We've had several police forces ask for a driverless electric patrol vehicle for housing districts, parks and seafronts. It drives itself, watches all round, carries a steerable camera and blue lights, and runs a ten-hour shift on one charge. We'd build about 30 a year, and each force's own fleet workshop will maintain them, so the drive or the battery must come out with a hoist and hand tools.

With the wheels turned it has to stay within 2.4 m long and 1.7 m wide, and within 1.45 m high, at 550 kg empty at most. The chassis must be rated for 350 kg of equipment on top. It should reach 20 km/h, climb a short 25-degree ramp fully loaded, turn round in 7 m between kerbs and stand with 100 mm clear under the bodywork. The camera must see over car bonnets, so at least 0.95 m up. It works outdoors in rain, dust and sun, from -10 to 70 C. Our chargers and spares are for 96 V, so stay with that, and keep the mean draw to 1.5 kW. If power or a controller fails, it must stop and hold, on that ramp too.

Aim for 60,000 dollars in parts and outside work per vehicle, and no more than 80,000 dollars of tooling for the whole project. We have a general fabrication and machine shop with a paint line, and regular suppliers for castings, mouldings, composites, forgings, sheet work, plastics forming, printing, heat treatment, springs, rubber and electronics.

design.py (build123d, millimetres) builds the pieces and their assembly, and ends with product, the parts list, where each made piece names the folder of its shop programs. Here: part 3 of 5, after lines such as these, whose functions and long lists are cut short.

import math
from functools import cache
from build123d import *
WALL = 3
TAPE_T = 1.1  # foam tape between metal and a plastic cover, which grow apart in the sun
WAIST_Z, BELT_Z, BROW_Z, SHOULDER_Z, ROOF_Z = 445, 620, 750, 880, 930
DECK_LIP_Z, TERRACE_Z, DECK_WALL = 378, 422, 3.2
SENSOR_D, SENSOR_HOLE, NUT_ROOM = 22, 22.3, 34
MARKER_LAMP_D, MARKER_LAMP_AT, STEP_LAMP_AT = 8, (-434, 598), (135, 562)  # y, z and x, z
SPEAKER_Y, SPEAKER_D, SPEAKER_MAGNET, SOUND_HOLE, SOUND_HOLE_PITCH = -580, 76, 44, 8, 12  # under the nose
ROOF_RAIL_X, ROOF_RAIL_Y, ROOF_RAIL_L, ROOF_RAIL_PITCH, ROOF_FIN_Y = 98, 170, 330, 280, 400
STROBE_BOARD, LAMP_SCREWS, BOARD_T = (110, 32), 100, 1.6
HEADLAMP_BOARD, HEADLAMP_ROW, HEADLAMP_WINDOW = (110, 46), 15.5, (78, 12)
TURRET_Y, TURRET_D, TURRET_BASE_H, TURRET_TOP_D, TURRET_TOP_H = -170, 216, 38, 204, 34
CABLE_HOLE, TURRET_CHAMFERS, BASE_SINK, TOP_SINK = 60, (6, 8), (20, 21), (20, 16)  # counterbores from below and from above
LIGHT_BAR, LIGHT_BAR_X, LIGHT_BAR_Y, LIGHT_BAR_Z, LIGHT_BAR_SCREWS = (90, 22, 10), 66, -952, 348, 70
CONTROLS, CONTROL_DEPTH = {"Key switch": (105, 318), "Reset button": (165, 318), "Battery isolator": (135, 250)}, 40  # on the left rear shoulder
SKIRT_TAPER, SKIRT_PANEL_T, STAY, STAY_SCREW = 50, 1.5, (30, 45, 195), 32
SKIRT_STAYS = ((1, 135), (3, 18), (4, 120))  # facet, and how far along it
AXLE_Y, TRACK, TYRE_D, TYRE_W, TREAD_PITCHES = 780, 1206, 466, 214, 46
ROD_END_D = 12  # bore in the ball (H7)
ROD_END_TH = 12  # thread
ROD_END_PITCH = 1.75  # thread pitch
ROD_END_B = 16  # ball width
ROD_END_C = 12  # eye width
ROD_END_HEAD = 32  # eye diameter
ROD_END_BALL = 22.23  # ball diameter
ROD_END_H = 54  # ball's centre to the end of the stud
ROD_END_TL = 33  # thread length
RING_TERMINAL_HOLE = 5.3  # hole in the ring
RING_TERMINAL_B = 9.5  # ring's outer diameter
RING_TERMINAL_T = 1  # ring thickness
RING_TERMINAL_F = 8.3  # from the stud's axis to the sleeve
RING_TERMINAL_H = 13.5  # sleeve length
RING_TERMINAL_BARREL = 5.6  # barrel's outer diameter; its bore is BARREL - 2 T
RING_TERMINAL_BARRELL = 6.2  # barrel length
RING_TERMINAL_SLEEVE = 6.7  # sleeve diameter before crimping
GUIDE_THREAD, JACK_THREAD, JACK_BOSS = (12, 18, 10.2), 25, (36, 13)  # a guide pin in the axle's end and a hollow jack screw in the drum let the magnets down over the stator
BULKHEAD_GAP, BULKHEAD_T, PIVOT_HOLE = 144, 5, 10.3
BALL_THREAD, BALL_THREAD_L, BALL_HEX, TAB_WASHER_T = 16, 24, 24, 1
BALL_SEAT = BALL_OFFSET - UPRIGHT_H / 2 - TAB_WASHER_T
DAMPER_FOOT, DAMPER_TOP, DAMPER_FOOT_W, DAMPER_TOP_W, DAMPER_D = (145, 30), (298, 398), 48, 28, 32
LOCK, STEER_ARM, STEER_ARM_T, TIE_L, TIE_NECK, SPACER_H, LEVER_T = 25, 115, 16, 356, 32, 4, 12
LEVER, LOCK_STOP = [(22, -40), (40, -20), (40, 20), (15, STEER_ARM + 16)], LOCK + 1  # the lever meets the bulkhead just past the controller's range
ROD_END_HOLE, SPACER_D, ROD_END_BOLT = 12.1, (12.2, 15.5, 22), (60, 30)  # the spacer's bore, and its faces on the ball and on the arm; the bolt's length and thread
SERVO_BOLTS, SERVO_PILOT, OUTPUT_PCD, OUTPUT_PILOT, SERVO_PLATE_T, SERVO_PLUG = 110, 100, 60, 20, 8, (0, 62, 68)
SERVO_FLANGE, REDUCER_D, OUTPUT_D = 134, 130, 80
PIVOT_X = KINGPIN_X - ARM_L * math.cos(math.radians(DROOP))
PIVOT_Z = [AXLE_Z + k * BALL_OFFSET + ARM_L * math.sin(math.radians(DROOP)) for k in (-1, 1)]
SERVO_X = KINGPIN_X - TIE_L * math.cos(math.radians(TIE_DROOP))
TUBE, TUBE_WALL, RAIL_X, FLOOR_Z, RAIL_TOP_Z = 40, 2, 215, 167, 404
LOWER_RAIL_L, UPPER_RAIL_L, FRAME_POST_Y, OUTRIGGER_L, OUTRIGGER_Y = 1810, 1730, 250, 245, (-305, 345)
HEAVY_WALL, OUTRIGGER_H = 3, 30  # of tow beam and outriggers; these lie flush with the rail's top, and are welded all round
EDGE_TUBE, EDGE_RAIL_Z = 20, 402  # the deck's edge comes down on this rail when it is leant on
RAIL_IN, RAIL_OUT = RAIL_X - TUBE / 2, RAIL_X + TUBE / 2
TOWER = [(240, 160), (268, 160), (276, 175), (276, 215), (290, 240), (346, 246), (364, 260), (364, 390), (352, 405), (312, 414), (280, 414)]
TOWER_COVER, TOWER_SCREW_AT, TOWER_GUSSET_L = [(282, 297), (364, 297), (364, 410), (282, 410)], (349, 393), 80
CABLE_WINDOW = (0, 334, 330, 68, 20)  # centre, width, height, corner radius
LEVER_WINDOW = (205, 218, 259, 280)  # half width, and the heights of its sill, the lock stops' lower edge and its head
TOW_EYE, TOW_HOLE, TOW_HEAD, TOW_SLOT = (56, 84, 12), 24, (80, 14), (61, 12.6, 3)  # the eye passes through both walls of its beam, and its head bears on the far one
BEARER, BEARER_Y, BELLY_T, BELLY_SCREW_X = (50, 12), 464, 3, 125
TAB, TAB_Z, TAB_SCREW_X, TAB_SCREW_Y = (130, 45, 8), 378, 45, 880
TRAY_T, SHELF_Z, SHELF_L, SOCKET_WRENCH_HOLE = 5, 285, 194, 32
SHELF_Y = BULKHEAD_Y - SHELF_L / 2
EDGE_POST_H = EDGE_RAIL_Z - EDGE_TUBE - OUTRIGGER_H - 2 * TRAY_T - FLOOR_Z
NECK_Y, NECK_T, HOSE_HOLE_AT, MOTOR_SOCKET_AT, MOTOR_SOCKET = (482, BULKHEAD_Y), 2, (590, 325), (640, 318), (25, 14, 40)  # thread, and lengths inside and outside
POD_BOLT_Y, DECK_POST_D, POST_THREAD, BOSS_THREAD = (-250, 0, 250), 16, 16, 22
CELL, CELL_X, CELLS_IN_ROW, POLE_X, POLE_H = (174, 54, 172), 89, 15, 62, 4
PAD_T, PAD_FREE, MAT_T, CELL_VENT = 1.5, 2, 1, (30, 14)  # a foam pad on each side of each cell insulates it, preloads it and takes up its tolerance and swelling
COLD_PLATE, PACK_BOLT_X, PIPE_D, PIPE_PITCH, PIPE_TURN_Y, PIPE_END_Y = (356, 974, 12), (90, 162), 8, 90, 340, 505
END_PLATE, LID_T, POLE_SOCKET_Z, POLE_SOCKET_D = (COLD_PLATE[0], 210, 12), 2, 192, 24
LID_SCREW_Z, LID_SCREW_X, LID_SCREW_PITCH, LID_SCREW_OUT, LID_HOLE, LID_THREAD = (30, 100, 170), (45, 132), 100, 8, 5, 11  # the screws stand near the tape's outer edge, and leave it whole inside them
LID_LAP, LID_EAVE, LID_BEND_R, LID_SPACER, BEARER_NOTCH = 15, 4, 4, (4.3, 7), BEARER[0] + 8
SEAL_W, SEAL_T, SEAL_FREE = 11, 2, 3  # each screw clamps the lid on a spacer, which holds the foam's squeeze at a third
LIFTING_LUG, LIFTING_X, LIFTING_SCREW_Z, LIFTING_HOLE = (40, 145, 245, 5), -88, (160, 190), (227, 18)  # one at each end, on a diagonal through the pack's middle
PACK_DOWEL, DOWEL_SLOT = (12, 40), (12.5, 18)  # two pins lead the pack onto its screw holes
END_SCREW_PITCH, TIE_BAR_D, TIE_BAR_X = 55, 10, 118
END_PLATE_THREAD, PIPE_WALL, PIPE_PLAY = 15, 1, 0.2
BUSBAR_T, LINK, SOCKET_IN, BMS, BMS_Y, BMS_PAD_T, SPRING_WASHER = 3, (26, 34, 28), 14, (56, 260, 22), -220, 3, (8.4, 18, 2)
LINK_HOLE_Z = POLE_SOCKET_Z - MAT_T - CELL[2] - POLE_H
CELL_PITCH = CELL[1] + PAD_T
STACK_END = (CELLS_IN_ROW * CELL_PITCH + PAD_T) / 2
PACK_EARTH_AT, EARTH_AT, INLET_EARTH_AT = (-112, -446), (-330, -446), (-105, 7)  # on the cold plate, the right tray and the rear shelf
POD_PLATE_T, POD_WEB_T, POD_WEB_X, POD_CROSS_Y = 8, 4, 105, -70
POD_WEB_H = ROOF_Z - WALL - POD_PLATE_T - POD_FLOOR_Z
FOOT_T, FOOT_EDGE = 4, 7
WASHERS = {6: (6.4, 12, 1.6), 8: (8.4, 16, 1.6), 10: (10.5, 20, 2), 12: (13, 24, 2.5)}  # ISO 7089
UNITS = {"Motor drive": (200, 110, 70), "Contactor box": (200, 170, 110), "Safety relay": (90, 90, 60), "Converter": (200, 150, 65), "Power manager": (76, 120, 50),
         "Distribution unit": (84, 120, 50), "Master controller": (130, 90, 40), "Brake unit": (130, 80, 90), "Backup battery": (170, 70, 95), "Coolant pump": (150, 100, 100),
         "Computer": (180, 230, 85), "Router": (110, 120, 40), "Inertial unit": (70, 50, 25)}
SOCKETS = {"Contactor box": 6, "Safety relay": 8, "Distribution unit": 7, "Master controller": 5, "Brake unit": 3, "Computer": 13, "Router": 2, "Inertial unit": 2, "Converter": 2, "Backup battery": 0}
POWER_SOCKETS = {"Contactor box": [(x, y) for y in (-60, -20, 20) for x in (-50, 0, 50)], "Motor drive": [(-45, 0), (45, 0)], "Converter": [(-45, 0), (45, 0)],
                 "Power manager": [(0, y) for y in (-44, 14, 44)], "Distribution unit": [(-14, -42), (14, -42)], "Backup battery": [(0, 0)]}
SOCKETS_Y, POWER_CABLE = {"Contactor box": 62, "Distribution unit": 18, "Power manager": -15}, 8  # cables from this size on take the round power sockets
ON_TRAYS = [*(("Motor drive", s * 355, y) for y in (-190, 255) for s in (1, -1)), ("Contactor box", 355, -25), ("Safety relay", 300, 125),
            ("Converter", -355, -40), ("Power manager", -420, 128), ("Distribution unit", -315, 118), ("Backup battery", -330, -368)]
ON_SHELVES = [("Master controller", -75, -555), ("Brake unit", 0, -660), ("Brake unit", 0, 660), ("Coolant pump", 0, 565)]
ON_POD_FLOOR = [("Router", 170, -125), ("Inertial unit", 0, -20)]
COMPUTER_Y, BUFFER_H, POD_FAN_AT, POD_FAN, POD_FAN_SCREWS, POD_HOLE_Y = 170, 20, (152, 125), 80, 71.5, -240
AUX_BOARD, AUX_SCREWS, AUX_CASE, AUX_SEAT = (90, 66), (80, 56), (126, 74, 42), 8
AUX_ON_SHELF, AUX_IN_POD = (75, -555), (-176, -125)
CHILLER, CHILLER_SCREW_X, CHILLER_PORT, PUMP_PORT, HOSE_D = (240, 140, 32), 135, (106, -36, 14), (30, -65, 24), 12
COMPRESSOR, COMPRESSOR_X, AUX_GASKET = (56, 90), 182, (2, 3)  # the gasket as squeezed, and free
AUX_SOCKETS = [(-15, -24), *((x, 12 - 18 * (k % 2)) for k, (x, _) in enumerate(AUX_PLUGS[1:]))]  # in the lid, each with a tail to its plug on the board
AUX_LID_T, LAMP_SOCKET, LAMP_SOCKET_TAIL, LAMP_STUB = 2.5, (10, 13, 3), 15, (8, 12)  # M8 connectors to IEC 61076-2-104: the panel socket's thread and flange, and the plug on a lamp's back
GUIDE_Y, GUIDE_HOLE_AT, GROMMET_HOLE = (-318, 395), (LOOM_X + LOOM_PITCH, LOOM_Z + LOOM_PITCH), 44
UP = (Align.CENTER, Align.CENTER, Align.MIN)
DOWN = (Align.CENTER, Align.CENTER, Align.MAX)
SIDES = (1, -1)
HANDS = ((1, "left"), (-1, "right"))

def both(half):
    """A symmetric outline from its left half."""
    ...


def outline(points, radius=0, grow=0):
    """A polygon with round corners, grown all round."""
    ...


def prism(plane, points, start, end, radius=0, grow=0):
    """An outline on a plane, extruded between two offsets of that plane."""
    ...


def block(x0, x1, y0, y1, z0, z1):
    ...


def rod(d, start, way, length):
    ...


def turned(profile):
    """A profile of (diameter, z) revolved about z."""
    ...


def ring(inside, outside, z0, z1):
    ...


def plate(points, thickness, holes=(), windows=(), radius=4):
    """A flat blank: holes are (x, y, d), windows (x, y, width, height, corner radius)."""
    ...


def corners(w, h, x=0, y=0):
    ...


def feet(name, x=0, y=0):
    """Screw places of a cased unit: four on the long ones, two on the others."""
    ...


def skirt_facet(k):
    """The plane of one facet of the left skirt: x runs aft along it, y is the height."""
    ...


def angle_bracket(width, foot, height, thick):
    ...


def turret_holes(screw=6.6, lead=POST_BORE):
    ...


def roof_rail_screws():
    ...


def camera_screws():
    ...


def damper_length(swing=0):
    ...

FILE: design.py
def make_rod_end_body():
    with BuildPart() as body:
        with Locations(Location((0, 0, 0), (90, 0, 0))):
            Cylinder(ROD_END_HEAD / 2, ROD_END_C)
        fillet(body.edges().filter_by(GeomType.CIRCLE), ROD_END_C * 0.15)
        with BuildSketch(Plane.XZ):  # half of the neck and stud, turned about z
            with BuildLine():
                Polyline((0, -ROD_END_BALL / 4 - ROD_END_HEAD / 4), (ROD_END_TH * 0.58, -ROD_END_BALL / 4 - ROD_END_HEAD / 4), (ROD_END_TH * 0.56, -ROD_END_HEAD / 2 - ROD_END_PITCH), (ROD_END_TH / 2, ROD_END_TL - ROD_END_H), (ROD_END_TH / 2, ROD_END_PITCH - ROD_END_H), (ROD_END_TH / 2 - ROD_END_PITCH * 0.7, -ROD_END_H), (0, -ROD_END_H), close=True)
            make_face()
        revolve(axis=Axis.Z)
        with Locations(Location((0, ROD_END_C / 2, 0), (90, 0, 0)), Location((0, -ROD_END_C / 2, 0), (90, 0, 0))):
            Cylinder(ROD_END_BALL * 0.35 + ROD_END_HEAD * 0.15, ROD_END_C * 0.1, mode=Mode.SUBTRACT)  # the race lies a little below the eye's faces
        Sphere(ROD_END_BALL / 2 + 0.03, mode=Mode.SUBTRACT)
    return body.part


def make_rod_end_ball():
    with BuildPart() as ball:
        Sphere(ROD_END_BALL / 2)
        Box(ROD_END_BALL, ROD_END_B, ROD_END_BALL, mode=Mode.INTERSECT)
        with Locations(Location((0, 0, 0), (90, 0, 0))):
            Cylinder(ROD_END_D / 2, ROD_END_B, mode=Mode.SUBTRACT)
    return ball.part


def rod_end_spacer_profile():
    _, ball, arm = SPACER_D
    return [(ball, SPACER_H), (arm, 1), (arm, 0)]


def make_rod_end_spacer():
    """A hardened cone that spreads the bolt's load from the ball's narrow face."""
    return turned([(SPACER_D[0], SPACER_H), *rod_end_spacer_profile(), (SPACER_D[0], 0)])


def make_rod_end_bolt():
    length = ROD_END_BOLT[0]
    with BuildPart() as bolt:
        with BuildSketch():
            RegularPolygon(9, 6, major_radius=False)
        extrude(amount=7.5)
        add(turned([(0, -length), (ROD_END_D - 2, -length), (ROD_END_D, 1 - length), (ROD_END_D, 0), (0, 0)]))
    return bolt.part


def output_bolts():
    return [tuple(spot.position)[:2] for spot in PolarLocations(OUTPUT_PCD / 2, 8).local_locations]


def make_steering_lever():
    return plate(both(LEVER), LEVER_T, [(0, 0, OUTPUT_PILOT + 0.1), (0, STEER_ARM, ROD_END_HOLE), *((x, y, 9) for x, y in output_bolts())], radius=12)


def make_servo():
    """Reducer, motor, and on top the brake and the encoder."""
    with BuildPart() as case:
        add(turned([(OUTPUT_D + 0.2, -6), (SERVO_PILOT - 2, -6), (SERVO_PILOT, -5), (SERVO_PILOT, 0), (REDUCER_D, 0), (REDUCER_D, 52), (REDUCER_D - 8, 56), (90, 56), (90, 100), (78, 102), (78, 122), (0, 122),
                    (0, 30.1), (OUTPUT_D + 21, 30.1), (OUTPUT_D + 21, 9.9), (OUTPUT_D + 0.2, 9.9)]))
        add(plate(corners(SERVO_FLANGE, SERVO_FLANGE), 10, [(0, 0, REDUCER_D - 4), *((x, y, 9) for x, y in corners(SERVO_BOLTS, SERVO_BOLTS))], radius=9))
        add(rod(20, SERVO_PLUG, (0, -1, 0), 22))
    return case.part


def make_servo_output():
    with BuildPart() as flange:
        add(turned([(0, -21), (OUTPUT_PILOT - 2, -21), (OUTPUT_PILOT, -20), (OUTPUT_PILOT, -15), (OUTPUT_D, -15), (OUTPUT_D, 10), (OUTPUT_D + 20, 10), (OUTPUT_D + 20, 30), (0, 30)]))
        add([rod(8, (x, y, -15), (0, 0, 1), 16) for x, y in output_bolts()], mode=Mode.SUBTRACT)
    return flange.part


# ================================================================ frame
def box_tube(length, width=TUBE, height=None, wall=TUBE_WALL):
    height = height or width
    with BuildPart() as tube:
        with BuildSketch(Plane.YZ):
            RectangleRounded(width, height, 2 * wall)
            RectangleRounded(width - 2 * wall, height - 2 * wall, wall, mode=Mode.SUBTRACT)
        extrude(amount=length / 2, both=True)
    return tube.part


def make_lower_rail():
    return box_tube(LOWER_RAIL_L)


def make_upper_rail():
    return box_tube(UPPER_RAIL_L)


def make_frame_post():
    return box_tube(RAIL_TOP_Z - FLOOR_Z - 2 * TUBE)


def make_bumper_beam():
    return box_tube(2 * RAIL_OUT)


def tow_slot():
    return outline(corners(*TOW_SLOT[:2]), TOW_SLOT[2])


def make_tow_beam():
    with BuildPart() as beam:
        add(box_tube(2 * RAIL_OUT, wall=HEAVY_WALL))
        with BuildSketch(Plane.XZ):
            add(tow_slot())
        extrude(amount=TUBE, both=True, mode=Mode.SUBTRACT)
    return beam.part


def make_outrigger():
    return box_tube(OUTRIGGER_L, TUBE, OUTRIGGER_H, HEAVY_WALL)


def make_edge_rail():
    return box_tube(OUTRIGGER_Y[1] - OUTRIGGER_Y[0] + EDGE_TUBE, EDGE_TUBE)


def make_edge_post():
    return box_tube(EDGE_POST_H, EDGE_TUBE)


def lever_window():
    """Its head comes down on both sides of each steering lever, as the lock stops."""
    half, sill, stop, head = LEVER_WINDOW
    a, b = (Vector(p).rotate(Axis.Z, -LOCK_STOP) for p in LEVER[-2:])
    swing = a.X + (b.X - a.X) * (BULKHEAD_GAP / 2 + BULKHEAD_T - a.Y) / (b.Y - a.Y)
    outer, inner = SERVO_X + swing, SERVO_X - swing
    return both([(half, sill), (half, stop), (outer, stop), (outer, head), (inner, head), (inner, stop), (inner - 16, stop), (inner - 34, head)])


def make_bulkhead():
    low, high, inner, outer = FLOOR_Z + TUBE, RAIL_TOP_Z - TUBE, RAIL_IN - 0.2, RAIL_OUT + 0.2
    shape = both([(inner, FLOOR_Z), (inner, low), (outer, low), (outer, TOWER[0][1]), *TOWER[1:], (outer, RAIL_TOP_Z), (outer, high), (inner, high), (inner, RAIL_TOP_Z - 4)])
    holes = [(s * x, z, d) for s in SIDES for x, z, d in (*((PIVOT_X, z, PIVOT_HOLE) for z in PIVOT_Z), (*DAMPER_TOP, 10.5), (*TOWER_SCREW_AT, 6))]
    with BuildPart() as bulkhead:
        add(plate(shape, BULKHEAD_T, holes, [(0, 192, 300, 26, 10), CABLE_WINDOW], 1.5))
        add(prism(Plane.XY, lever_window(), 0, BULKHEAD_T, 3), mode=Mode.SUBTRACT)
    return bulkhead.part


def make_tower_gusset():
    """Carries the shelf on to the tower's outer edge."""
    reach = max(x for x, _ in TOWER) - RAIL_OUT - NECK_T
    return plate([(0, 0), (reach, 0), (reach, 8), (8, TOWER_GUSSET_L), (0, TOWER_GUSSET_L)], TRAY_T, radius=2)


def make_tower_cover():
    """One screw holds it, and the damper bolt's head keeps it from turning."""
    return plate(TOWER_COVER, NECK_T, [(*DAMPER_TOP, 18), (*TOWER_SCREW_AT, 7)])


def make_tow_eye():
    (width, length, thick), (head, deep) = TOW_EYE, TOW_HEAD
    with BuildPart() as eye:
        with BuildSketch() as blank:
            add(outline(both([(head / 2, -TUBE - deep), (head / 2, -TUBE), (width / 2, -TUBE), (width / 2, length)])))
            fillet(blank.vertices().group_by(Axis.Y)[-1], 20)
            fillet(blank.vertices().group_by(Axis.Y)[0], 4)
            with Locations((0, length - width / 2)):
                Circle(TOW_HOLE / 2, mode=Mode.SUBTRACT)
        extrude(amount=thick)
    return eye.part


def make_servo_plate():
    holes = [hole for s in SIDES for hole in ((s * SERVO_X, 0, SERVO_PILOT + 0.5), *((x, y, 8) for x, y in corners(SERVO_BOLTS, SERVO_BOLTS, s * SERVO_X)))]
    return plate(corners(2 * RAIL_IN + 10, BULKHEAD_GAP), SERVO_PLATE_T, holes, [(0, 0, 100, 80, 20)], 2)


def make_bearer():
    threads = [(s * x, 0, d) for s in SIDES for x, d in (*((x, 10) for x in PACK_BOLT_X), (BELLY_SCREW_X, 6))]
    return plate(corners(2 * RAIL_IN, BEARER[0]), BEARER[1], [(0, 0, PACK_DOWEL[0]), *threads], radius=0)


def make_cover_tab():
    y = TAB_SCREW_Y - AXLE_Y - BULKHEAD_GAP / 2 - BULKHEAD_T
    return plate(corners(*TAB[:2], 0, TAB[1] / 2), TAB[2], [(s * TAB_SCREW_X, y, 8) for s in SIDES], radius=2)


def side_tray(s):
    shape = [(RAIL_OUT, -468), (336, -456), (484, -385), (500, -140), (486, 360), (330, 518), (RAIL_OUT, 518)]
    holes = [(*spot, 5) for name, x, y in ON_TRAYS if x * s > 0 for spot in feet(name, x, y)] + [(s * (stay * Pos(0, STAY_SCREW)).position.X, (stay * Pos(0, STAY_SCREW)).position.Y, 7) for stay in stay_places()]
    return plate([(s * x, y) for x, y in shape], TRAY_T, holes + [(*EARTH_AT, 5)] * (s < 0))


def stay_places():
    return [Location(Plane(skirt_facet(k).from_local_coords((along, FLOOR_Z + 2 * TRAY_T, -WALL - TAPE_T)), x_dir=skirt_facet(k).x_dir, z_dir=(0, 0, 1))) for k, along in SKIRT_STAYS]


def make_tray_left():
    return side_tray(1)


def make_tray_right():
    return side_tray(-1)


def shelf(e):
    spots = [spot for name, x, y in [*ON_SHELVES, ("Controller case", *AUX_ON_SHELF)] if y * e > 0 for spot in feet(name, x, y - e * SHELF_Y)]
    over_levers = [(s * SERVO_X, e * (AXLE_Y - STEER_ARM - SHELF_Y), SOCKET_WRENCH_HOLE) for s in SIDES]
    return plate(corners(2 * RAIL_OUT, SHELF_L), TRAY_T, [(*spot, 5) for spot in spots + [INLET_EARTH_AT] * (e > 0)] + over_levers)


def make_front_shelf():
    return shelf(-1)


def make_rear_shelf():
    return shelf(1)


def make_neck_panel():
    shape = [(NECK_Y[0], FLOOR_Z + 12), (NECK_Y[1], FLOOR_Z + 12), (NECK_Y[1], RAIL_TOP_Z - 8), (NECK_Y[0], RAIL_TOP_Z - 8)]
    return plate(shape, NECK_T, [(*HOSE_HOLE_AT, GROMMET_HOLE), (*MOTOR_SOCKET_AT, MOTOR_SOCKET[0] + 0.5)], [(668, 237, 56, 76, 8)])


def make_loom_guide():
    (x, z), under = GUIDE_HOLE_AT, RAIL_TOP_Z - TUBE - 2
    shape = [(x - 30, z - 30), (x + 30, z - 30), (x + 30, z + 26), (x, RAIL_TOP_Z - 6), (RAIL_OUT, RAIL_TOP_Z - 6), (RAIL_OUT, under), (x - 30, under)]
    return plate(shape, NECK_T, [(x, z, GROMMET_HOLE)], radius=2)


def grommet(hole, panel, rim=4):
    bore, lip = hole - 8, hole + 2 * rim
    return turned([(bore, -3), (lip, -3), (lip, 0), (hole, 0), (hole, panel), (lip, panel), (lip, panel + 3), (bore, panel + 3)])


def make_edge_trim():
    x, z, w, h, r = CABLE_WINDOW
    window = corners(w, h, x, z)
    with BuildPart() as trim:
        add(prism(Plane.XY, window, 0, BULKHEAD_T, r))
        add([prism(Plane.XY, window, face, face + 2, r, 4) for face in (-2, BULKHEAD_T)])
        add(prism(Plane.XY, window, -2, BULKHEAD_T + 2, r, -2), mode=Mode.SUBTRACT)
    return trim.part


def tapped_post(height):
    with BuildPart() as post:
        Cylinder(DECK_POST_D / 2, height, align=DOWN)
        Hole(3, POST_THREAD)
    return post.part


def make_deck_post():
    return tapped_post(TERRACE_Z - DECK_WALL - FLOOR_Z - 2 * TRAY_T)


def make_hatch_post():
    return tapped_post(WAIST_Z - DECK_WALL - SHELF_Z - TRAY_T)


def pod_boss_profile():
    seat = WAIST_Z - RAIL_TOP_Z
    return [(34, 0), (34, seat), (22, seat), (22, seat + WALL - 0.5), (21, seat + WALL)]


def make_pod_boss():
    with BuildPart() as boss:
        add(turned([(0, 0), *pod_boss_profile(), (0, pod_boss_profile()[-1][1])]))
        with Locations((0, 0, pod_boss_profile()[-1][1])):
            Hole(5, BOSS_THREAD)
    return boss.part


def make_belly_plate():
    holes = [(x, y, 7) for x in (-BELLY_SCREW_X, BELLY_SCREW_X) for y in (-BEARER_Y, 0, BEARER_Y)] + [(x, y, 10) for x, y in corners(2 * TAB_SCREW_X, 2 * TAB_SCREW_Y)]
    return plate(corners(2 * RAIL_X + 20, LOWER_RAIL_L - 10), BELLY_T, holes, radius=15)


def make_chiller_foot():
    return plate(corners(2 * CHILLER_SCREW_X + 30, 36), BEARER[1], [(s * CHILLER_SCREW_X, 0, 6) for s in SIDES], radius=0)


# ================================================================ battery pack
def make_cell():
    """The round pole is plus and the square one minus; the vent lies between them."""
    with BuildPart() as cell:
        Box(*CELL, align=UP)
        with Locations((POLE_X, 0, CELL[2])):
            Cylinder(9, POLE_H, align=UP)
        with Locations((-POLE_X, 0, CELL[2])):
            Box(18, 18, POLE_H, align=UP)
        with BuildSketch(Plane.XY.offset(CELL[2])):
            SlotOverall(*CELL_VENT)
        extrude(amount=-1, mode=Mode.SUBTRACT)
    return cell.part


def make_cell_pad():
    """Across both rows, drawn at its free thickness."""
    return plate(corners(2 * CELL_X + CELL[0], CELL[2] - 2), PAD_FREE, radius=1)


def make_cell_mat():
    return plate(corners(2 * CELL_X + CELL[0], 2 * STACK_END - 1), MAT_T, radius=1)


def make_manager_pad():
    return plate(corners(*BMS[:2]), BMS_PAD_T)

def make_pack_tie_bar():
    with BuildPart() as bar:
        Cylinder(TIE_BAR_D / 2, 2 * STACK_END)
        add([rod(6, (0, 0, e * STACK_END), (0, 0, -e), POST_THREAD) for e in SIDES], mode=Mode.SUBTRACT)
    return bar.part


def make_busbar():
    return plate(corners(LINK[0], CELL_PITCH + 24), BUSBAR_T, [(0, s * CELL_PITCH / 2, 5) for s in SIDES])


def make_terminal_link():
    with BuildPart() as link:
        add(angle_bracket(*LINK, BUSBAR_T))
        add(rod(9, (0, 0, LINK_HOLE_Z), (0, 1, 0), BUSBAR_T), mode=Mode.SUBTRACT)
    return link.part


def pipe_path(end):
    xs = [(k - 1.5) * PIPE_PITCH for k in range(4)]
    with BuildLine() as path:
        for k, x in enumerate(xs):
            Line((x, -PIPE_TURN_Y), (x, PIPE_TURN_Y if k in (1, 2) else end))
        for k, x in enumerate(xs[:3]):
            e = 1 if k == 1 else -1
            ThreePointArc((x, e * PIPE_TURN_Y), (x + PIPE_PITCH / 2, e * (PIPE_TURN_Y + PIPE_PITCH / 2)), (x + PIPE_PITCH, e * PIPE_TURN_Y))
    return path.wire()


def cold_plate_holes():
    bolts = [(x, y, 11) for dx in PACK_BOLT_X for x, y in corners(2 * dx, 2 * BEARER_Y)]
    return [*bolts, *((x, y, 5.5) for x, y in end_plate_screws()), (*PACK_EARTH_AT, 5), (0, -BEARER_Y, DOWEL_SLOT[0])]


def end_plate_screws():
    return [(k * END_SCREW_PITCH, e * (STACK_END + END_PLATE[2] / 2)) for e in SIDES for k in range(-3, 4)]


def lid_foot_screws():
    """y, and z from the cold plate's top, of the screws in each of its long edges."""
    return [((k + 0.5) * LID_SCREW_PITCH, -LID_SCREW_OUT) for k in range(-4, 4)]


def lid_side_screws():
    return lid_foot_screws() + [(e * (STACK_END + LID_SCREW_OUT), z) for e in SIDES for z in LID_SCREW_Z]


def lid_top_screws():
    return [spot for x in LID_SCREW_X for spot in corners(2 * x, 2 * (STACK_END + LID_SCREW_OUT))]


def lid_holes(d):
    w, h, _ = END_PLATE
    return [rod(d, (-w, y, z), (1, 0, 0), 2 * w) for y, z in lid_side_screws()] + [rod(d, (x, y, h - 1), (0, 0, 1), 10) for x, y in lid_top_screws()]


def cold_plate_blank():
    return plate(corners(*COLD_PLATE[:2]), COLD_PLATE[2], cold_plate_holes(), [(0, BEARER_Y, *DOWEL_SLOT, 6)], 8)


def make_cold_plate():
    with BuildPart() as base:
        add(cold_plate_blank())
        with BuildSketch(Plane.XY.offset(COLD_PLATE[2])):
            make_face(pipe_path(PIPE_END_Y).offset_2d(PIPE_D / 2 + PIPE_PLAY).edges())
        extrude(amount=PIPE_D + PIPE_PLAY, dir=(0, 0, -1), mode=Mode.SUBTRACT)
        add([rod(4, (s * COLD_PLATE[0] / 2, y, COLD_PLATE[2] + z), (-s, 0, 0), LID_THREAD) for s in SIDES for y, z in lid_foot_screws()], mode=Mode.SUBTRACT)
    return base.part


def make_coolant_pipe():
    with BuildPart() as pipe:
        with BuildSketch(Plane((-1.5 * PIPE_PITCH, PIPE_END_Y, 0), z_dir=(0, -1, 0))):
            Circle(PIPE_D / 2)
            Circle(PIPE_D / 2 - PIPE_WALL, mode=Mode.SUBTRACT)
        sweep(path=pipe_path(PIPE_END_Y))
    return pipe.part


def pack_sockets(e):
    """Behind, the two ends of the string; in front, under the deck's opening, its middle and the BMS's signals."""
    return [s * (CELL_X + e * POLE_X) for s in SIDES] + [CELL_X] * (e < 0)


def end_plate_threads():
    """Place, direction, size and depth of the threads in its edges."""
    w, h, t = END_PLATE
    lid = [*(((s * x, h, LID_SCREW_OUT), (0, -1, 0)) for s in SIDES for x in LID_SCREW_X), *(((s * w / 2, z, LID_SCREW_OUT), (-s, 0, 0)) for s in SIDES for z in LID_SCREW_Z)]
    return [*(((x, 0, t / 2), (0, 1, 0), 5, END_PLATE_THREAD) for x, y in end_plate_screws() if y > 0), *((*hole, 4, LID_THREAD) for hole in lid)]


def end_plate(sockets):
    w, h, t = END_PLATE
    holes = [*((x, POLE_SOCKET_Z, 20) for x in sockets), *((s * TIE_BAR_X, POLE_SOCKET_Z, 6.6) for s in SIDES), *((LIFTING_X, z, 8) for z in LIFTING_SCREW_Z)]
    with BuildPart() as wall:
        add(plate(corners(w, h, 0, h / 2), t, holes, radius=LID_BEND_R - SEAL_T))
        add([rod(d, at, along, deep) for at, along, d, deep in end_plate_threads()], mode=Mode.SUBTRACT)
    return wall.part


def make_lifting_lug():
    """Takes a shackle above the lid."""
    width, low, high, thick = LIFTING_LUG
    return plate(both([(width / 2, low), (width / 2, high)]), thick, [(0, *LIFTING_HOLE), *((0, z, 9) for z in LIFTING_SCREW_Z)], radius=14)


def make_pack_front_plate():
    return end_plate(pack_sockets(-1))


def make_pack_rear_plate():
    return end_plate([*pack_sockets(1), 0])  # the vent in the middle


def pack_channel(gap, thick, half_length, lap, hole):
    """A U section at a gap round the end plates, which laps the cold plate's edges."""
    (w, h, _), radius = END_PLATE, LID_BEND_R - SEAL_T + gap
    with BuildPart() as channel:
        with BuildSketch(Plane.XZ):
            RectangleRounded(w + 2 * (gap + thick), 2 * (h + gap + thick), radius + thick)
            RectangleRounded(w + 2 * gap, 2 * (h + gap), radius, mode=Mode.SUBTRACT)
        extrude(amount=half_length, both=True)
        split(bisect_by=Plane.XY.offset(-lap))
        add(lid_holes(hole), mode=Mode.SUBTRACT)
    return channel.part


def lug_notches():
    """In the lid's eaves, seen from above."""
    return [corners(LIFTING_LUG[0] + 4, 2 * LID_EAVE + 2, -e * LIFTING_X, e * (STACK_END + END_PLATE[2] + LID_EAVE)) for e in SIDES]


def make_pack_lid():
    with BuildPart() as lid:
        add(pack_channel(SEAL_T, LID_T, STACK_END + END_PLATE[2] + LID_EAVE, LID_LAP, LID_HOLE))
        add([prism(Plane.XY, notch, 0, 2 * END_PLATE[1]) for notch in lug_notches()], mode=Mode.SUBTRACT)
        add(prism(Plane.XY, corners(2 * END_PLATE[0], BEARER_NOTCH), -LID_LAP, -SEAL_W), mode=Mode.SUBTRACT)
    return lid.part


def make_lid_spacer():
    return ring(*LID_SPACER, 0, SEAL_T)


def make_pack_seal():
    """One closed loop of tape over the end plates and along the cold plate's edges, drawn at its free thickness."""
    with BuildPart() as seal:
        add(pack_channel(0, SEAL_FREE, STACK_END + SEAL_W, SEAL_W, LID_SPACER[1]))
        add(block(-END_PLATE[0], END_PLATE[0], -STACK_END, STACK_END, 0, 2 * END_PLATE[1]), mode=Mode.SUBTRACT)
    return seal.part


def make_pack_vent():
    return turned([(0, -END_PLATE[2]), (20, -END_PLATE[2]), (20, 0), (27, 0), (27, 6), (22, 9), (0, 9)])


def make_pack_socket():
    return turned([(0, -2), (8, -2), (8, -SOCKET_IN), (20, -SOCKET_IN), (20, 0), (30, 0), (30, 5), (POLE_SOCKET_D, 5), (POLE_SOCKET_D, 24), (0, 24)])


def make_signal_socket():
    return turned([(0, -SOCKET_IN), (20, -SOCKET_IN), (20, 0), (25, 0), (25, 4), (16, 4), (16, 24), (0, 24)])


def make_service_plug():
    with BuildPart() as plug:
        add(prism(Plane.XY, corners(96, 32), 5, 45, 8))
        add([rod(POLE_SOCKET_D, (x, 0, 5), (0, 0, 1), 19) for x in pack_sockets(-1)[:2]], mode=Mode.SUBTRACT)
    return plug.part


def make_battery_manager():
    return prism(Plane.XY, corners(*BMS[:2]), 0, BMS[2], 5)


# ================================================================ pod frame and electrical units
def buffer_places():
    return feet("Computer", 0, COMPUTER_Y)


def pod_fan_screws(s):
    return corners(POD_FAN_SCREWS, POD_FAN_SCREWS, s * POD_FAN_AT[0], POD_FAN_AT[1])[::2]


def make_pod_floor():
    holes = [(0, POD_HOLE_Y, CABLE_HOLE), *((s * RAIL_X, y, 12) for s in SIDES for y in POD_BOLT_Y), *((*spot, 5) for spot in buffer_places()),
             *((*spot, 5) for name, x, y in [*ON_POD_FLOOR, ("Controller case", *AUX_IN_POD)] for spot in feet(name, x, y))]
    for s in SIDES:
        holes += [(s * POD_FAN_AT[0], POD_FAN_AT[1], POD_FAN - 4), *((*spot, 4) for spot in pod_fan_screws(s))]
    return plate(corners(2 * RAIL_OUT + 10, 620, 0, 10), POD_PLATE_T, holes, radius=30)


def make_pod_web():
    return plate(corners(580, POD_WEB_H, 15, POD_WEB_H / 2), POD_WEB_T, windows=[(-172, 240, 140, 370, 30), (118, 240, 300, 370, 30)])


def make_pod_cross_web():
    return plate(corners(2 * POD_WEB_X, POD_WEB_H, 0, POD_WEB_H / 2), POD_WEB_T, windows=[(0, 140, 140, 190, 30), (0, 350, 140, 160, 30)])


def make_pod_roof_plate():
    holes = [*((x, TURRET_Y + y, d) for x, y, d in turret_holes(6, 24)), *((x, y, 6) for x, y in roof_rail_screws()), (0, ROOF_FIN_Y, 24)]
    return plate(both([(70, -286), (108, -274), (124, -200), (120, 300), (100, 426)]), POD_PLATE_T, holes, [(0, 170, 130, 300, 30)], 15)


def socket_places(name):
    """The keyed sockets stand in rows on the unit's top."""
    length, _, height = UNITS[name]
    count = SOCKETS.get(name, 1)
    rows = math.ceil(count / ((length - 30) // 16)) or 1
    return [(spot.position.X, spot.position.Y + SOCKETS_Y.get(name, 0), height + 10) for spot in GridLocations(16, 20, math.ceil(count / rows) or 1, rows).local_locations][:count]


def power_places(name):
    return [(x, y, UNITS[name][2] + 10) for x, y in POWER_SOCKETS.get(name, ())]


def cased_unit(name):
    length, width, height = UNITS[name]
    with BuildPart() as unit:
        add(plate(corners(length, width), FOOT_T, [(*spot, 5.8) for spot in feet(name)]))
        add(prism(Plane.XY, corners(length - 4 * FOOT_EDGE, width), FOOT_T, height, 5))
        if name in ("Motor drive", "Converter", "Computer"):
            with Locations(*[(0, s * (width / 4 + 8), height) for s in SIDES]), GridLocations(0, 9, 1, width // 30):
                Box(length, 5, 30, mode=Mode.SUBTRACT)  # cooling fins
        if name == "Coolant pump":
            add([rod(PIPE_D, (s * PUMP_PORT[0], *PUMP_PORT[1:]), (0, 1, 0), 20) for s in SIDES])
            add(rod(36, (36, 22, height), (0, 0, 1), 14))  # filler cap
        add([block(x - 5.5, x + 5.5, y - 8, y + 8, height, z) for x, y, z in socket_places(name)] + [rod(POLE_SOCKET_D, spot, (0, 0, -1), 10) for spot in power_places(name)])
    return unit.part


def make_buffer():
    return turned([(0, -6), (5, -6), (5, 0), (18, 0), (18, BUFFER_H), (5, BUFFER_H), (5, BUFFER_H - 8), (0, BUFFER_H - 8)])


def fan_body(size, screws):
    with BuildPart() as fan:
        add(plate(corners(size, size), 25, [(0, 0, size - 4), *((x, y, 4.5) for x, y in corners(screws, screws))]))
        Cylinder(size / 5, 24, align=UP)
        Box(size - 2, 4, 2, align=UP)
        with Locations((0, 0, 13)), PolarLocations(size / 3.3, 7):
            Box(size / 3.6, 22, 1.2, rotation=(40, 0, 0))
        add([ring(d - 3, d, 25, 26.5) for d in range(size - 8, 20, -14)])  # finger guard
        with Locations((0, 0, 25)), PolarLocations(0, 2, 0, 180):
            Box(size, 2, 2, align=UP)
    return fan.part


def make_chiller():
    w, h, t = CHILLER
    with BuildPart() as chiller:
        add(rod(COMPRESSOR[0], (COMPRESSOR_X, -4, FOOT_T), (0, 0, 1), COMPRESSOR[1]))
        add(prism(Plane.XY, corners(40, t, 8 - COMPRESSOR_X), FOOT_T, COMPRESSOR[1], 4))  # plate evaporator and heater
        add(plate(corners(2 * COMPRESSOR_X + 24, t), FOOT_T, [(s * CHILLER_SCREW_X, 0, 7) for s in SIDES]))
        Box(w, t, h, align=UP)
        with Locations((0, 0, h / 2)), GridLocations(9, 0, 21, 1):
            Box(4.6, t, h - 26, mode=Mode.SUBTRACT)
        add(Pos(0, 0.5 - t / 2, h / 2) * Rot(90, 0, 0) * fan_body(120, 105))
        add([rod(PIPE_D, (s * CHILLER_PORT[0], *CHILLER_PORT[1:]), (0, 1, 0), 36) for s in SIDES])
    return chiller.part


def make_hose_coupling():
    return turned([(PIPE_D, -13), (15, -13), (15, 8), (HOSE_D, 8), (HOSE_D, 0), (PIPE_D, 0)])


def make_controller_case():
    length, width, height = AUX_CASE
    body = corners(length - 4 * FOOT_EDGE, width)
    with BuildPart() as case:
        add(plate(corners(length, width), FOOT_T, [(*spot, 5.8) for spot in feet("Controller case")]))
        add(prism(Plane.XY, body, FOOT_T, height - AUX_GASKET[0], 4))
        add(prism(Plane.XY, body, FOOT_T - 1, height, 4, -2.5), mode=Mode.SUBTRACT)
        with Locations((0, 0, AUX_SEAT)), Locations(*corners(*AUX_SCREWS)):
            Cylinder(3.5, AUX_SEAT, align=DOWN)
            Hole(1.15)
    return case.part


def make_controller_gasket():
    """A frame on the case's rim."""
    length, width = AUX_CASE[0] - 4 * FOOT_EDGE, AUX_CASE[1]
    return plate(corners(length, width), AUX_GASKET[1], windows=[(0, 0, length - 6, width - 6, 1)])


def make_lamp_socket():
    d, flange, high = LAMP_SOCKET
    return turned([(0, -LAMP_SOCKET_TAIL), (6, -LAMP_SOCKET_TAIL), (6, -12), (d, -12), (d, 0), (flange, 0), (flange, high), (0, high)])


def make_controller_lid():
    length, width, _ = AUX_CASE
    body = corners(length - 4 * FOOT_EDGE, width)
    with BuildPart() as lid:
        add(plate(body, AUX_LID_T))
        with Locations(*feet("Controller case")):
            Cylinder(6.5, AUX_CASE[2] - FOOT_T, align=DOWN)
        add(prism(Plane.XY, corners(length - 1, 13.2), 0, AUX_LID_T, 6))
        with Locations(*feet("Controller case")):
            Hole(2.9)
        with Locations(*AUX_SOCKETS):
            Hole(LAMP_SOCKET[0] / 2 + 0.2)
    return lid.part


def make_controller_board():
    return plate(corners(*AUX_BOARD), BOARD_T, [(x, y, 3.2) for x, y in corners(*AUX_SCREWS)], radius=0)


def make_lamp_board():
    return plate(corners(*HEADLAMP_BOARD), BOARD_T, [(s * LAMP_SCREWS / 2, 0, 3.2) for s in SIDES], radius=0)


def make_strobe_board():
    return plate(corners(*STROBE_BOARD), BOARD_T, [(s * LAMP_SCREWS / 2, 0, 3.2) for s in SIDES], radius=0)


def bar_unit(sizes, radius, lenses):
    """A light bar or stereo camera: its back on z = 0, with two M4 threads and the plug for its lead."""
    w, h, deep = sizes
    with BuildPart() as bar:
        add(prism(Plane.XY, corners(w, h), 0, deep, radius))
        with Locations((0, 0, deep)), GridLocations(w / lenses - 1, 0, lenses, 1):
            Cylinder(5.5, 2, mode=Mode.SUBTRACT)
        add([rod(4, (s * LIGHT_BAR_SCREWS / 2, 0, 0), (0, 0, 1), 7.5) for s in SIDES], mode=Mode.SUBTRACT)
        Cylinder(LAMP_STUB[0] / 2, LAMP_STUB[1], align=DOWN)
    return bar.part


def make_speaker():
    return turned([(0, 14), (22, 14), (SPEAKER_D - 12, 1), (SPEAKER_D - 12, 0), (SPEAKER_D, 0), (SPEAKER_D, 3), (SPEAKER_D - 8, 3), (SPEAKER_MAGNET, 18), (SPEAKER_MAGNET, 34), (0, 34)])


def make_marker_lamp():
    back = -WALL - 0.15
    return turned([(0, -0.3), (MARKER_LAMP_D, -0.3), (MARKER_LAMP_D, back), (12, back), (12, -14), (0, -14)])


def make_vision_sensor():
    return turned([(0, -24), (SENSOR_D, -24), (SENSOR_D, 0), (27, 0), (25, 3), (14, 3), (12, 1.5), (0, 1.5)])


def make_stop_button():
    return turned([(0, -47), (21, -47), (21, -14), (22, -14), (22, 0), (29.5, 0), (29.5, 11), (20, 11), (20, 20), (40, 22), (40, 32), (28, 39), (0, 39)])


def panel_control(bezel, boss, grip=None):
    """A sealed switch on an M22 barrel, with its button, key or handle."""
    with BuildPart() as control:
        add(turned([(0, -CONTROL_DEPTH), (20, -CONTROL_DEPTH), (20, -14), (22, -14), (22, 0), (bezel, 0), (bezel, 7), (bezel - 3, 9), (boss, 9), (boss, 11), (0, 11)]))
        if grip:
            add(prism(Plane.XY, corners(*grip[:2]), 11, 11 + grip[2], 1))
    return control.part


def make_charge_inlet():
    return turned([(0, -30), (36, -30), (36, -16), (40, -16), (40, 0), (54, 0), (54, 12), (48, 16), (0, 16)])


# ================================================================ standard parts
HEADS = {"ISO4762": {4: (7, 4, 3), 5: (8.5, 5, 4), 6: (10, 6, 5), 8: (13, 8, 6), 10: (16, 10, 8), 12: (18, 12, 10)}, "ISO7380": {5: (9.5, 2.75, 3), 6: (10.5, 3.3, 4), 8: (14, 4.4, 5)}}


def screw(standard, d, length):
    across, high, key = HEADS[standard][d]
    crown = [(across, high * 0.9), (across * 0.9, high)] if standard == "ISO4762" else [(across, high * 0.15), (across * 0.85, high * 0.5), (key * 1.25, high)]
    with BuildPart() as bolt:
        add(turned([(0, -length), (d - 1.2, -length), (d, 0.6 - length), (d, 0), (across, 0), *crown, (0, high)]))
        with BuildSketch(Plane.XY.offset(high)):
            RegularPolygon(key / 2, 6, major_radius=False)
        extrude(amount=-high * 0.55, mode=Mode.SUBTRACT)
    return bolt.part


def hex_nut(d, flats, height, collar=0):
    with BuildPart() as nut:
        with BuildSketch():
            RegularPolygon(flats / 2, 6, major_radius=False)
        extrude(amount=height)
        if collar:
            Cylinder(flats / 2 - 0.5, height + collar, align=UP)
        Hole(d / 2)
    return nut.part


def washer(d):
    return ring(*WASHERS[d][:2], 0, WASHERS[d][2])


def make_ring_terminal_terminal():
    with BuildPart() as terminal:
        with BuildSketch():
            Circle(RING_TERMINAL_B / 2)
            with Locations((RING_TERMINAL_F / 2 - 0.1, 0)):
                Rectangle(RING_TERMINAL_F - 0.2, 0.85 * RING_TERMINAL_BARREL)  # the neck, which runs into the barrel
            Circle(RING_TERMINAL_HOLE / 2, mode=Mode.SUBTRACT)
        extrude(amount=RING_TERMINAL_T)
        with BuildSketch(Plane.YZ.offset(RING_TERMINAL_F - 0.8)):
            with Locations((0, RING_TERMINAL_BARREL / 2)):
                Circle(RING_TERMINAL_BARREL / 2)
                Circle(RING_TERMINAL_BARREL / 2 - RING_TERMINAL_T, mode=Mode.SUBTRACT)
        extrude(amount=RING_TERMINAL_BARRELL)
    return terminal.part


def make_ring_terminal_sleeve():
    with BuildPart() as sleeve:
        with BuildSketch(Plane.YZ.offset(RING_TERMINAL_F)):
            with Locations((0, RING_TERMINAL_BARREL / 2)):
                Circle(RING_TERMINAL_SLEEVE / 2)
                Circle(RING_TERMINAL_BARREL / 2 + 0.03, mode=Mode.SUBTRACT)
        extrude(amount=RING_TERMINAL_H)
        fillet(sleeve.edges().filter_by(GeomType.CIRCLE).group_by(Axis.X)[-1].sort_by(SortBy.RADIUS)[-1], 0.2)
    return sleeve.part


def make_tapping_screw():
    return turned([(0, -9.5), (0.6, -9.5), (2.9, -7.2), (2.9, 0), (5.5, 0), (5.5, 1.4), (3.6, 2.4), (0, 2.4)])


# ================================================================ pieces, places and order of assembly
BLACK, GREY, POWDER, SATIN = "#23272e paint", "#3b424c paint", "black paint", "#1c1e22 paint"
STEEL, TOUGH_STEEL, ALLOY, STRONG_ALLOY, SHEET_ALLOY = "mild steel S235", "structural steel S355", "aluminium 6061-T6", "aluminium 7075-T6", "aluminium 5052-H32"
MADE = {
    (STEEL, POWDER): ["Lower rail", "Upper rail", "Frame post", "Bumper beam", "Outrigger", "Servo plate", "Bearer", "Cover tab", "Tray left", "Tray right", "Front shelf", "Rear shelf",
                      "Neck panel", "Deck post", "Pod boss", "Chiller foot", "Skirt stay", "Damper boss", "Edge rail", "Edge post", "Hatch post", "Loom guide", "Tower gusset"],
    (TOUGH_STEEL, POWDER): ["Bulkhead", "Pivot sleeve", "Lower leg", "Upper leg", "Ball cup", "Damper lug", "Tower bridge", "Tow eye", "Tow beam"],
    (TOUGH_STEEL, "zinc steel"): ["Steering lever", "Tie rod", "Lifting lug"],
    ("stainless steel 304", "stainless steel"): ["Pivot tube", "Turret spacer", "Deck sleeve", "Lid spacer"],
    ("stainless steel 420", "stainless steel"): ["Brake disc", "Seal sleeve"],
    ("alloy steel 42CrMo4", "zinc steel"): ["Axle", "Rod end spacer"],
    ("spring steel", POWDER): ["Road spring"],
    (STRONG_ALLOY, "aluminium"): ["Upright", "Stator carrier"],
    (ALLOY, SATIN): ["Rotor drum", "Motor cover", "Turret base", "Turret post", "Turret top"],
    (ALLOY, "aluminium"): ["Cold plate", "Pack front plate", "Pack rear plate", "Pack tie bar"],
    (SHEET_ALLOY, "aluminium"): ["Belly plate", "Pack lid", "Coolant pipe", "Pod floor", "Pod web", "Pod cross web", "Pod roof plate", "Skirt panel"],
    (SHEET_ALLOY, BLACK): ["Service cover", "Tower cover"],
    (SHEET_ALLOY, "white paint"): ["Number plate"],
    ("aluminium 1050-H14", "aluminium"): ["Busbar", "Terminal link"],
    ("ASA", BLACK): ["Deck", "Skirt left", "Skirt right", "Pod tub"],
    ("ASA", GREY): ["Hood", "Rear shell", "Roof hatch"],
    ("ASA", "white paint"): ["Collar"],
    ("ASA", "black plastic"): ["Strobe back"],
    ("PA12", BLACK): ["Bumper centre", "Bumper left", "Bumper right", "Bonnet", "Step", "Rear cover centre", "Rear cover left", "Rear cover right", "Rear lid", "Face left", "Face right",
                      "Cheek left", "Cheek right", "Sensor housing", "Tail panel", "Cable cover"],
    ("PA12", GREY): ["Sensor blister left", "Sensor blister right", "Roof rail", "Eyebrow left", "Eyebrow right"],
    ("PA12", "black plastic"): ["Controller case", "Controller lid", "Lamp carrier left", "Lamp carrier right", "Rear lap",
                                *(f"{name} {hand}" for name in ("Hood lap", "Flank lap", "Quarter lap", "Flank lug", "Quarter lug", "Tail lug") for _, hand in HANDS)],
    ("resin", "#3a4888 plastic"): ["Strobe lens left", "Strobe lens right"],
    ("PC", "#6482bd plastic"): ["Light band"],
    ("resin", "white plastic"): ["Strobe optic", "Headlamp left", "Headlamp right", "Side marker left", "Side marker right"],
    ("foam", "black rubber"): ["Belt gasket", "Turret gasket", "Cell pad", "Manager pad", "Controller gasket", "Strobe gasket"],
    ("FR4", "green plastic"): ["Controller board", "Lamp board", "Strobe board"],
}


def thread(d, pitch, start, end, male=False):
    return {"male": male, "d": d, "pitch": pitch, "from": list(start), "to": list(end)}


def tapped(d, pitch, spots, z0, z1):
    return [thread(d, pitch, (*spot, z0), (*spot, z1)) for spot in spots]


def stud(d, pitch, z0, z1):
    return [thread(d, pitch, (0, 0, z0), (0, 0, z1), True)]


def bought(name, material, finish, grams, threads=(), **more):
    return {"bought": name, "material": material, "finish": finish, "grams": grams, **({"threads": list(threads)} if threads else {}), **more}


HUB_MOTOR = "frameless outer-rotor hub motor 240 x 62, 96 V 3.6 kW, 120 N m, Hall sensors, thermistor"
SERVO = "steering servo actuator 165 N m, 96 V 400 W, with 164 to 1 cycloidal reducer (500 N m peak, 1225 N m shock), output bearings, absolute encoder, CAN driver with safe torque off, and spring-applied motor brake 4 N m"
CAMERA = "pan-tilt-zoom camera 24 V 25 W, IP66, geared steppers with encoders and slip ring"
DAMPER, BALL_JOINT, ROD_END = "coil-over damper 228 x 50 with bump stop, 10 mm eyes", "sealed press-in ball joint 34, knurled, M16x1.5 stud on a 24 hexagon", "rod end M12, male, right-hand, bore 12, 19 kN"
LIDAR = "spinning lidar 76 x 78, 24 V 10 W"
PIECES = {name: {"folder": name.lower().replace(" ", "_"), "material": material, "finish": finish} for (material, finish), names in MADE.items() for name in names} | {
    "Tyre": bought("tubeless tyre 215/35-12, 4 ply, 300 kg", "rubber", "#34353a rubber", 5600),
    "Rim": bought("cast alloy wheel 12 x 7, 4 x 101.6", "aluminium", "#0e0f12 paint", 4600),
    "Hub cap": bought("wheel centre cap 68", "ABS", "black plastic", 35),
    "Wheel stud": bought("knurled wheel stud M12x1.5 x 45, 10.9", "steel", "zinc steel", 48, stud(12, 1.5, 14, 45)),
    "Wheel nut": bought("closed wheel nut M12x1.5", "steel", "blackened steel", 30, tapped(12, 1.5, [(0, 0)], 0, 20)),
    "Hub motor stator": bought(HUB_MOTOR, "laminated silicon steel", "steel", 7600),
    "Hub motor winding": bought(HUB_MOTOR, "copper", "copper", 450),
    "Hub motor rotor": bought(HUB_MOTOR, "steel ring with neodymium magnets", "nickel", 3200),
    "Inboard bearing inner ring": bought("ball bearing 6007-2RS/C4 35 x 62 x 14", "bearing steel", "steel", 60),
    "Inboard bearing outer ring": bought("ball bearing 6007-2RS/C4 35 x 62 x 14", "bearing steel", "steel", 95),
    "Outboard bearing inner ring": bought("ball bearing 6205-2RS/C4 25 x 52 x 15", "bearing steel", "steel", 45),
    "Outboard bearing outer ring": bought("ball bearing 6205-2RS/C4 25 x 52 x 15", "bearing steel", "steel", 85),
    "Bearing shim": bought("shim ring DIN 988 42 x 52 x 0.5", "steel", "steel", 3),
    "Rotor pin": bought("dowel pin ISO 8734 4 m6 x 16, stainless", "stainless steel", "stainless steel", 1.6),
    "Shaft seal": bought("rotary shaft seal 45 x 60 x 8, type AS, nbr", "rubber", "black rubber", 20),
    "Motor breather": bought("membrane breather M25x1.5 with O-ring, IP68", "PA6", "black plastic", 12, stud(JACK_THREAD, 1.5, 0, -8)),
    "Cover O-ring": bought("O-ring 236 x 2, nbr", "rubber", "black rubber", 3),
    "Parallel key": bought("parallel key DIN6885 A 8 x 7 x 28, steel C45", "steel C45", "bright steel", 10),
    "Circlip": bought("shaft circlip DIN 471 36 x 1.75", "spring steel", "blackened steel", 5, flexible=True),
    "Axle nut": bought("self-locking slotted nut GUK M25x1.5", "steel", "zinc steel", 40, tapped(25, 1.5, [(0, 0)], 0, -10)),
    "Brake caliper": bought("spring-applied, hydraulically released brake caliper with manual release screw, 260 N m on a 200 x 4 disc", "aluminium", "black paint", 1100),
    "Bush": bought("polyurethane flanged bush 16 x 24 x 30", "polyurethane", "black plastic", 12),
    "Ball joint socket": bought(BALL_JOINT, "steel", "blackened steel", 110),
    "Ball joint stud": bought(BALL_JOINT, "steel", "steel", 135, stud(BALL_THREAD, 1.5, BALL_SEAT, BALL_SEAT + BALL_THREAD_L)),
    "Tab washer": bought("tab washer DIN 463 M16", "steel", "zinc steel", 6),
    "Damper body": bought(DAMPER, "steel", "black paint", 450, stud(DAMPER_D, 1.5, 160, round(damper_length() - 16, 1))),
    "Preload collar": bought("threaded spring seat M32x1.5 with spigot and lock screw, for a coil-over spring of 60 bore", "aluminium", "aluminium", 105, tapped(DAMPER_D, 1.5, [(0, 0)], 0, 8)),
    "Damper rod": bought(DAMPER, "steel", "chrome", 420),
    "Bump stop": bought(DAMPER, "polyurethane rubber, 80 Shore A", "black rubber", 60),
    "Pivot shim": bought("shim washer 10.5 x 32, stainless, picked from 0.5 to 3.5 thick", "stainless steel", "stainless steel", 11),
    "Eye shim": bought("shim washer 10.5 x 20, stainless, picked from 0.5 to 3.5 thick", "stainless steel", "stainless steel", 3.6),
    "Rod end body": bought(ROD_END, "steel", "zinc steel", 59, stud(ROD_END_TH, ROD_END_PITCH, -ROD_END_H, ROD_END_TL - ROD_END_H)),
    "Rod end ball": bought(ROD_END, "bearing steel", "chrome", 26),
    "Rod end bolt": bought("hexagon bolt ISO 4014 M12 x 60, 8.8", "steel", "zinc steel", 68, stud(ROD_END_D, 1.75, ROD_END_BOLT[1] - ROD_END_BOLT[0], -ROD_END_BOLT[0])),
    "Steering servo": bought(SERVO, "aluminium and steel", "black paint", 4000),
    "Steering servo output": bought(SERVO, "steel", "steel", 1800, tapped(8, 1.25, output_bolts(), -15, 1)),
    "Cell": bought("prismatic LiFePO4 cell 3.2 V 167 Ah, 174 x 54 x 172", "aluminium", "#2a62b5 plastic", 3700),
    "Battery manager": bought("BMS for 30 LiFePO4 cells, with protection, balancing, thermistors and CAN", "PC", "black plastic", 400),
    "Cell mat": bought("self-adhesive insulating thermal pad 1 mm, 5 kV, cut to size", "rubber", "grey rubber", 600),
    "Pack seal": bought("self-adhesive closed-cell EPDM foam tape 3 mm", "foam", "black rubber", 16),
    "Pack dowel": bought("hardened dowel pin 12 m6 x 40, stainless, ISO 8734", "stainless steel", "stainless steel", 35),
    "Pack vent": bought("membrane breather and burst vent M20, IP67", "PA6", "black plastic", 9, stud(20, 1.5, 0, -END_PLATE[2])),
    "Conical washer": bought("conical washer DIN 6796 M8, pressed flat", "spring steel", "zinc steel", 3),
    "Pack socket": bought("keyed insulated panel socket M20 with O-ring, 300 A, tinned M8 terminal for aluminium", "brass", "#e8731a plastic", 85, stud(20, 1.5, 0, -SOCKET_IN) + tapped(8, 1.25, [(0, 0)], -SOCKET_IN, -2)),
    "Signal socket": bought("keyed panel socket M20 with O-ring, 8 poles", "brass", "nickel", 40, stud(20, 1.5, 0, -SOCKET_IN)),
    "Service plug": bought("latching service disconnect with fuse, 250 A 150 V DC", "PA6", "#e8731a plastic", 260),
    "Hose coupling": bought("push-in coupling for 8 mm tube, with hose tail", "brass", "nickel", 14),
    "Motor lead bush": bought("cable sealing bush 15 with four holes of 4.3, EPDM", "rubber EPDM", "black rubber", 2),
    "Lead clip": bought("cushioned P-clip 12, M5", "stainless steel", "stainless steel", 6),
    "Hose clip": bought("cushioned P-clip 5, M5", "stainless steel", "stainless steel", 4),
    "Motor socket": bought("keyed hybrid panel socket M25 with crimp plug, 3 x 60 A and 8 signal poles, IP67", "PA6", "black plastic", 70, stud(MOTOR_SOCKET[0], 1.5, 0, -MOTOR_SOCKET[1])),
    "Socket nut": bought("panel nut M25x1.5", "PA6", "black plastic", 4, tapped(MOTOR_SOCKET[0], 1.5, [(0, 0)], 0, 6)),
    "Lamp socket": bought("circular connector M8 A, 3 pins, panel, front mount, 60 V, 3 A, with a tail to a JST XH plug", "brass, nickel plated", "nickel", 7, stud(LAMP_SOCKET[0], 0.75, 0, -12)),
    "Controller inlet": bought("circular connector M8 A, 4 pins, male, panel, front mount, 30 V, 3 A, with a tail to a JST XH plug", "brass, nickel plated", "nickel", 7, stud(LAMP_SOCKET[0], 0.75, 0, -12)),
    "Lamp socket nut": bought("panel nut M10x0.75", "brass, nickel plated", "nickel", 1, tapped(LAMP_SOCKET[0], 0.75, [(0, 0)], 0, 2.5)),
    "Lidar lead bush": bought("cable sealing bush 9 x 5, EPDM", "rubber EPDM", "black rubber", 1),
    "Hatch seal": bought("self-adhesive closed-cell EPDM sponge T-section lip seal", "foam", "black rubber", 20),
    **{f"{name} tape": bought(f"double-sided acrylic foam tape 1.1 mm, cut to {size}", "foam", "black rubber", grams)
       for name, size, grams in (("Stay", "185 x 30", 4), ("Panel", "374 x 124", 33), ("Plate", "310 x 52", 13))},
    "Wide washer": bought("wide washer ISO 7093 M6", "steel", "blackened steel", 2.8),
    "Pod washer": bought("thick washer DIN 7349 M10", "steel", "zinc steel", 12.7),
    "Toothed washer": bought("serrated lock washer DIN 6798 A M5, stainless, pressed flat", "stainless steel", "stainless steel", 0.3),
    "Ring terminal": bought("crimp ring terminal M5, yellow, 4-6 mm2", "copper, tinned", "tin", 1.41),
    "Terminal sleeve": bought("crimp ring terminal M5, yellow, 4-6 mm2", "pvc", "yellow plastic", 0.19),
    "Lamp grommet": bought("rubber grommet 11 x 3 x 3, EPDM", "rubber EPDM", "black rubber", 1.5),
    "Marker lamp": bought("potted LED lamp 8 mm with resistor and leads, 24 V 0.5 W, IP67", "PC", "white plastic", 3),
    "Bonded seal": bought("bonded seal M6, 6.7 x 11 x 1, nitrile, 400 bar", "steel", "zinc steel", 0.5),
    "Motor drive": bought("brushless motor controller 96 V, 45 A, 90 A peak, CAN, safe torque off", "aluminium", "aluminium", 2000),
    "Contactor box": bought("contactor box 96 V 250 A with fuses, precharge, insulation monitor, two main and two charge contactors, and plug interlock", "aluminium", "dark grey paint", 4400),
    "Safety relay": bought("two-channel safety relay 24 V with radio stop and watchdog", "PA6", "#e3c21c plastic", 400),
    "Converter": bought("DC-DC converter 96 V to 24 V, 1500 W, fused", "aluminium", "aluminium", 2500),
    "Power manager": bought("power manager 24 V 60 A with backup charger, CAN", "aluminium", "black paint", 600),
    "Distribution unit": bought("fused distribution unit 24 V 60 A", "aluminium", "black paint", 600),
    "Master controller": bought("vehicle control unit 24 V 5 W, CAN", "aluminium", "aluminium", 500),
    "Brake unit": bought("two-circuit electro-hydraulic brake release unit 24 V 100 W, CAN", "aluminium", "aluminium", 2300),
    "Backup battery": bought("backup supply 24 V with protection and fuse", "aluminium", "black paint", 1900),
    "Coolant pump": bought("coolant pump 24 V 20 W on a 1 litre tank", "PP", "white plastic", 1800),
    "Chiller": bought("liquid chiller 24 V 240 W for hot climates: miniature compressor, plate evaporator, condenser 240 x 140 with guarded fan, and coolant heater with thermostat and thermal fuse", "aluminium", "black paint", 2900),
    "Computer": bought("fanless GPU computer 24 V 90 W", "aluminium", "dark grey paint", 3600),
    "Router": bought("5G, Wi-Fi and radio router 24 V 12 W", "aluminium", "black paint", 600),
    "Inertial unit": bought("GNSS and inertial unit 24 V 2 W", "aluminium", "#e8731a paint", 120),
    "Speaker": bought("weatherproof amplified speaker 76 mm with microphone and adhesive gasket, 24 V 15 W", "ABS", "black plastic", 220),
    "Rubber buffer": bought("rubber buffer mount 18 x 20 M5, stud 6 mm and tapped hole", "rubber and steel", "black rubber", 15, stud(5, 0.8, 0, -6) + tapped(5, 0.8, [(0, 0)], BUFFER_H, BUFFER_H - 8)),
    "Pod fan": bought("axial fan 80 x 80 x 25 with filter and finger guard, 24 V 2 W", "PBT", "black plastic", 80),
    "Grommet": bought("rubber grommet 44 x 36 x 2, EPDM", "rubber EPDM", "black rubber", 9),
    "Waist grommet": bought("rubber grommet 60 x 52 x 8, EPDM", "rubber EPDM", "black rubber", 17),
    "Edge trim": bought("rubber edge trim for 5 mm plate, EPDM", "rubber EPDM", "black rubber", 30),
    "Light bar": bought("LED light bar 90 x 22, 24 V 4 W, IP67", "aluminium", "white plastic", 45, tapped(4, 0.7, [(s * LIGHT_BAR_SCREWS / 2, 0) for s in SIDES], 0, 7.5)),
    "Tail lamp": bought("red LED light bar 90 x 22, 24 V 2 W, IP67", "aluminium", "#c0281e plastic", 45, tapped(4, 0.7, [(s * LIGHT_BAR_SCREWS / 2, 0) for s in SIDES], 0, 7.5)),
    "Stereo camera": bought("stereo vision sensor 96 x 26 x 26, 3 W, IP67", "aluminium", "#17151f plastic", 110, tapped(4, 0.7, [(s * LIGHT_BAR_SCREWS / 2, 0) for s in SIDES], 0, 7.5)),
    "Vision sensor": bought("wide-angle camera in an M22 barrel, 1 W, IP67", "aluminium", "dark grey paint", 30, stud(22, 1.5, 0, -24)),
    "Emergency stop button": bought("emergency stop button 22 mm, 40 mm head, twist release, 2 NC, IP67, with plug", "PA6", "red plastic", 56, stud(22, 1.5, 0, -14)),
    "Key switch": bought("sealed key switch 22 mm, off and on, 2 NO, IP67, with plug", "zinc alloy", "chrome", 60, stud(22, 1.5, 0, -14)),
    "Reset button": bought("sealed push button 22 mm, momentary, flush, 1 NO, IP67, with plug", "PA6", "#2a62b5 plastic", 30, stud(22, 1.5, 0, -14)),
    "Battery isolator": bought("sealed battery isolator switch 22 mm, 24 V 100 A, lockable, IP67", "PA6", "red plastic", 110, stud(22, 1.5, 0, -14)),
    "Panel nut": bought("panel nut M22x1.5", "PA6", "black plastic", 3, tapped(22, 1.5, [(0, 0)], 0, 5)),
    "Charge inlet": bought("DC charge inlet 120 V 70 A with earth, pilot and plug-detect contacts and cap, M40", "PA6", "black plastic", 150, stud(40, 1.5, 0, -16)),
    "Inlet nut": bought("panel nut M40x1.5", "PA6", "black plastic", 8, tapped(40, 1.5, [(0, 0)], 0, 7)),
    "Roof antenna": bought("low-profile 5G, Wi-Fi and GNSS antenna 210 x 76, adhesive pad", "ASA", GREY, 260),
    "Camera foot": bought(CAMERA, "aluminium", "white paint", 700, tapped(6, 1, camera_screws(), 0, 15)),
    "Camera yoke": bought(CAMERA, "aluminium", "white paint", 900),
